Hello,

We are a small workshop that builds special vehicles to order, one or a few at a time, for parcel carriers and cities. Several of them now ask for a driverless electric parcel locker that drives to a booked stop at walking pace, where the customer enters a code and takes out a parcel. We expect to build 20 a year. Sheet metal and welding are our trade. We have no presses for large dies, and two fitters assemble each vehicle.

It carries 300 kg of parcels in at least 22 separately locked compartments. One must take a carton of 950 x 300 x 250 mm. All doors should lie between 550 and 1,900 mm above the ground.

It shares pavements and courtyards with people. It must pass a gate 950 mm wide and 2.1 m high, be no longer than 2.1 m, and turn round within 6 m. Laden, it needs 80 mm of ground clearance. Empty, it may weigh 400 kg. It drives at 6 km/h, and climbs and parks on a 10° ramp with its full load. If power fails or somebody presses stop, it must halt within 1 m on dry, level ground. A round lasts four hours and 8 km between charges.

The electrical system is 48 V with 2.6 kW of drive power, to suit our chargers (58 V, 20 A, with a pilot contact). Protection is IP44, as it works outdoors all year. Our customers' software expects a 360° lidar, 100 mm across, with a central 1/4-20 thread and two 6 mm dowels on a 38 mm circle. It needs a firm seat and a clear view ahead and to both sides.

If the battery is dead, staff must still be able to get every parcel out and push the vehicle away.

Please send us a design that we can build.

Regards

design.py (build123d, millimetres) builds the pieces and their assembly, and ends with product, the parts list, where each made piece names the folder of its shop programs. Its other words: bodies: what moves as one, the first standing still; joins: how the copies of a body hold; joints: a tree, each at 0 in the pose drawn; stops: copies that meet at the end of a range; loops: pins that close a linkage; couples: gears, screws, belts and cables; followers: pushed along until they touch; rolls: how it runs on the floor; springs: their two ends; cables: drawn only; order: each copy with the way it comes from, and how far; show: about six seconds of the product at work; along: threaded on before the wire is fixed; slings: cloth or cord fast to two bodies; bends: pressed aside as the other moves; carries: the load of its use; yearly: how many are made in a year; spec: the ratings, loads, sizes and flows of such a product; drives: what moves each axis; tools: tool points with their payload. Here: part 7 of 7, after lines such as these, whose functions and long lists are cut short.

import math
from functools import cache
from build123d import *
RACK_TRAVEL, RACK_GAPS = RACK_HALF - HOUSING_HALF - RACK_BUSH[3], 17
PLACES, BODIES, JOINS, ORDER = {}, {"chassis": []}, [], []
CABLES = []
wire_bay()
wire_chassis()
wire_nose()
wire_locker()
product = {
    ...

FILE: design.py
    # Rails
    #   48 V, 125 A: LiFePO4 battery, main fuse, isolator, contactor, and on to the three servo drives, each with its input fuse (16 mm2 cores, two of 6 mm2 to each drive);
    #     minus returns through the contactor's second pole to the fuse box. Behind the isolator a 20 A fuse feeds both converters.
    #   Charging, 20 A: a fuse before the isolator, the charge relay, and 2 x 2.5 mm2 with a pilot pair to the socket, which is dead until the charger's pilot closes the relay. The pilot also forbids driving.
    #   24 V, 15 A: converter; computer 3.8 A and 3.4 A for the sensors that it feeds, safety relay with contactor coil and both motor brakes 2.2 A,
    #     and by way of the controller board and the locker plug both lock boards, touchscreen and beacon, 1.4 A behind a 2 A fuse.
    #   12 V, 15 A: converter; brake pump 10 A on a lead of its own, controller board with lamps and sensors 3 A.
    #   5 V, 1 A: the boards' own regulators; the computer's ports feed the cameras, the drives their encoders.
    # Loads
    #   Rear motors, 30 A rated, 37 A peak: one servo drive each, orange cable of 4 x 4 mm2 to the M20 gland on the motor housing.
    #     What a full or cold battery can't take downhill goes through each drive's chopper into its resistor on the bay wall.
    #   Rear brakes (24 V, 0.8 A) and encoders: brake output and encoder input of the same drive, black cable to the gland on the brake cover.
    #     Without power, the key-locked handle at the rear lifts both brakes by Bowden cables while it is held, and the vehicle can be pushed or towed at a walk.
    #     Its two contacts lie in series with the stop channels, by a lead to the safety relay, so that it can't be driven with the brakes lifted.
    #   Load pins, 20 mA each: the two analogue inputs of the wheel drive on their side, one lead each.
    #   Steering motor, 10 A rated, 20 A peak, and its encoder: the third drive, one orange and one black cable.
    #   Service brakes: the pump, commanded over CAN from the controller board, with a hose to each caliper.
    #   Stop button and radio stop: both channels of the safety relay. It drops the contactor and, by the safe-stop cable, takes the drives' torque off and cuts the 24 V that feeds their brake outputs,
    #     so the spring brakes close whatever the rolling motors feed back.
    #   Ultrasonic sensors: chained on the controller board's LIN bus. Radars, display, drives, battery, locker and computer: its CAN bus. Wheel sensors: its analogue inputs.
    #   Headlamps, indicators and tail lamps: the controller board's low-side switches. All that is in the nose's shell goes by its junction box and the nose plug.
    #   Lidars, cameras, LED panels, loudspeaker and router: the computer, one lead each.
    #   25 locks, 0.35 A for 0.2 s, one at a time, and their status switches: the lock boards, one loom down each lock channel. An open door forbids driving. There is no fan.
    #     Without power, the key opens the screen door, and the handle behind it frees all locks by six wires.
    #   Tamper contacts under the roof and at the screen door: two spare status inputs of the second lock board. Either sounds the alarm, calls the operator and forbids driving.
    "cables": CABLES,
    "order": ORDER,
    "show": [
        {"move": {"roll": 700}, "seconds": 1.4},
        {"move": {"steering pinion": 120}, "seconds": 0.6},
        {"move": {"steering pinion": -120}, "seconds": 0.9},
        {"move": {"steering pinion": 0}, "seconds": 0.5},
        {"light": True, "seconds": 0.3},
        {"move": {"right door 3.1": 100, "right door 2.6": 80}, "seconds": 1.2, "steady": True},
        {"move": {"right door 3.1": 0, "right door 2.6": 0}, "seconds": 1, "steady": True},
    ],
    "spec": {"size": [1880, 850, 1825], "grams": 300000, "volts": 48, "watts": 2600, "ip": 44,
             "work": [{"drive": "steering pinion", "by": "motor", "out": "steering", "travel": 2 * RACK_TRAVEL, "newtons": 1900, "rated": 47000}]},
}
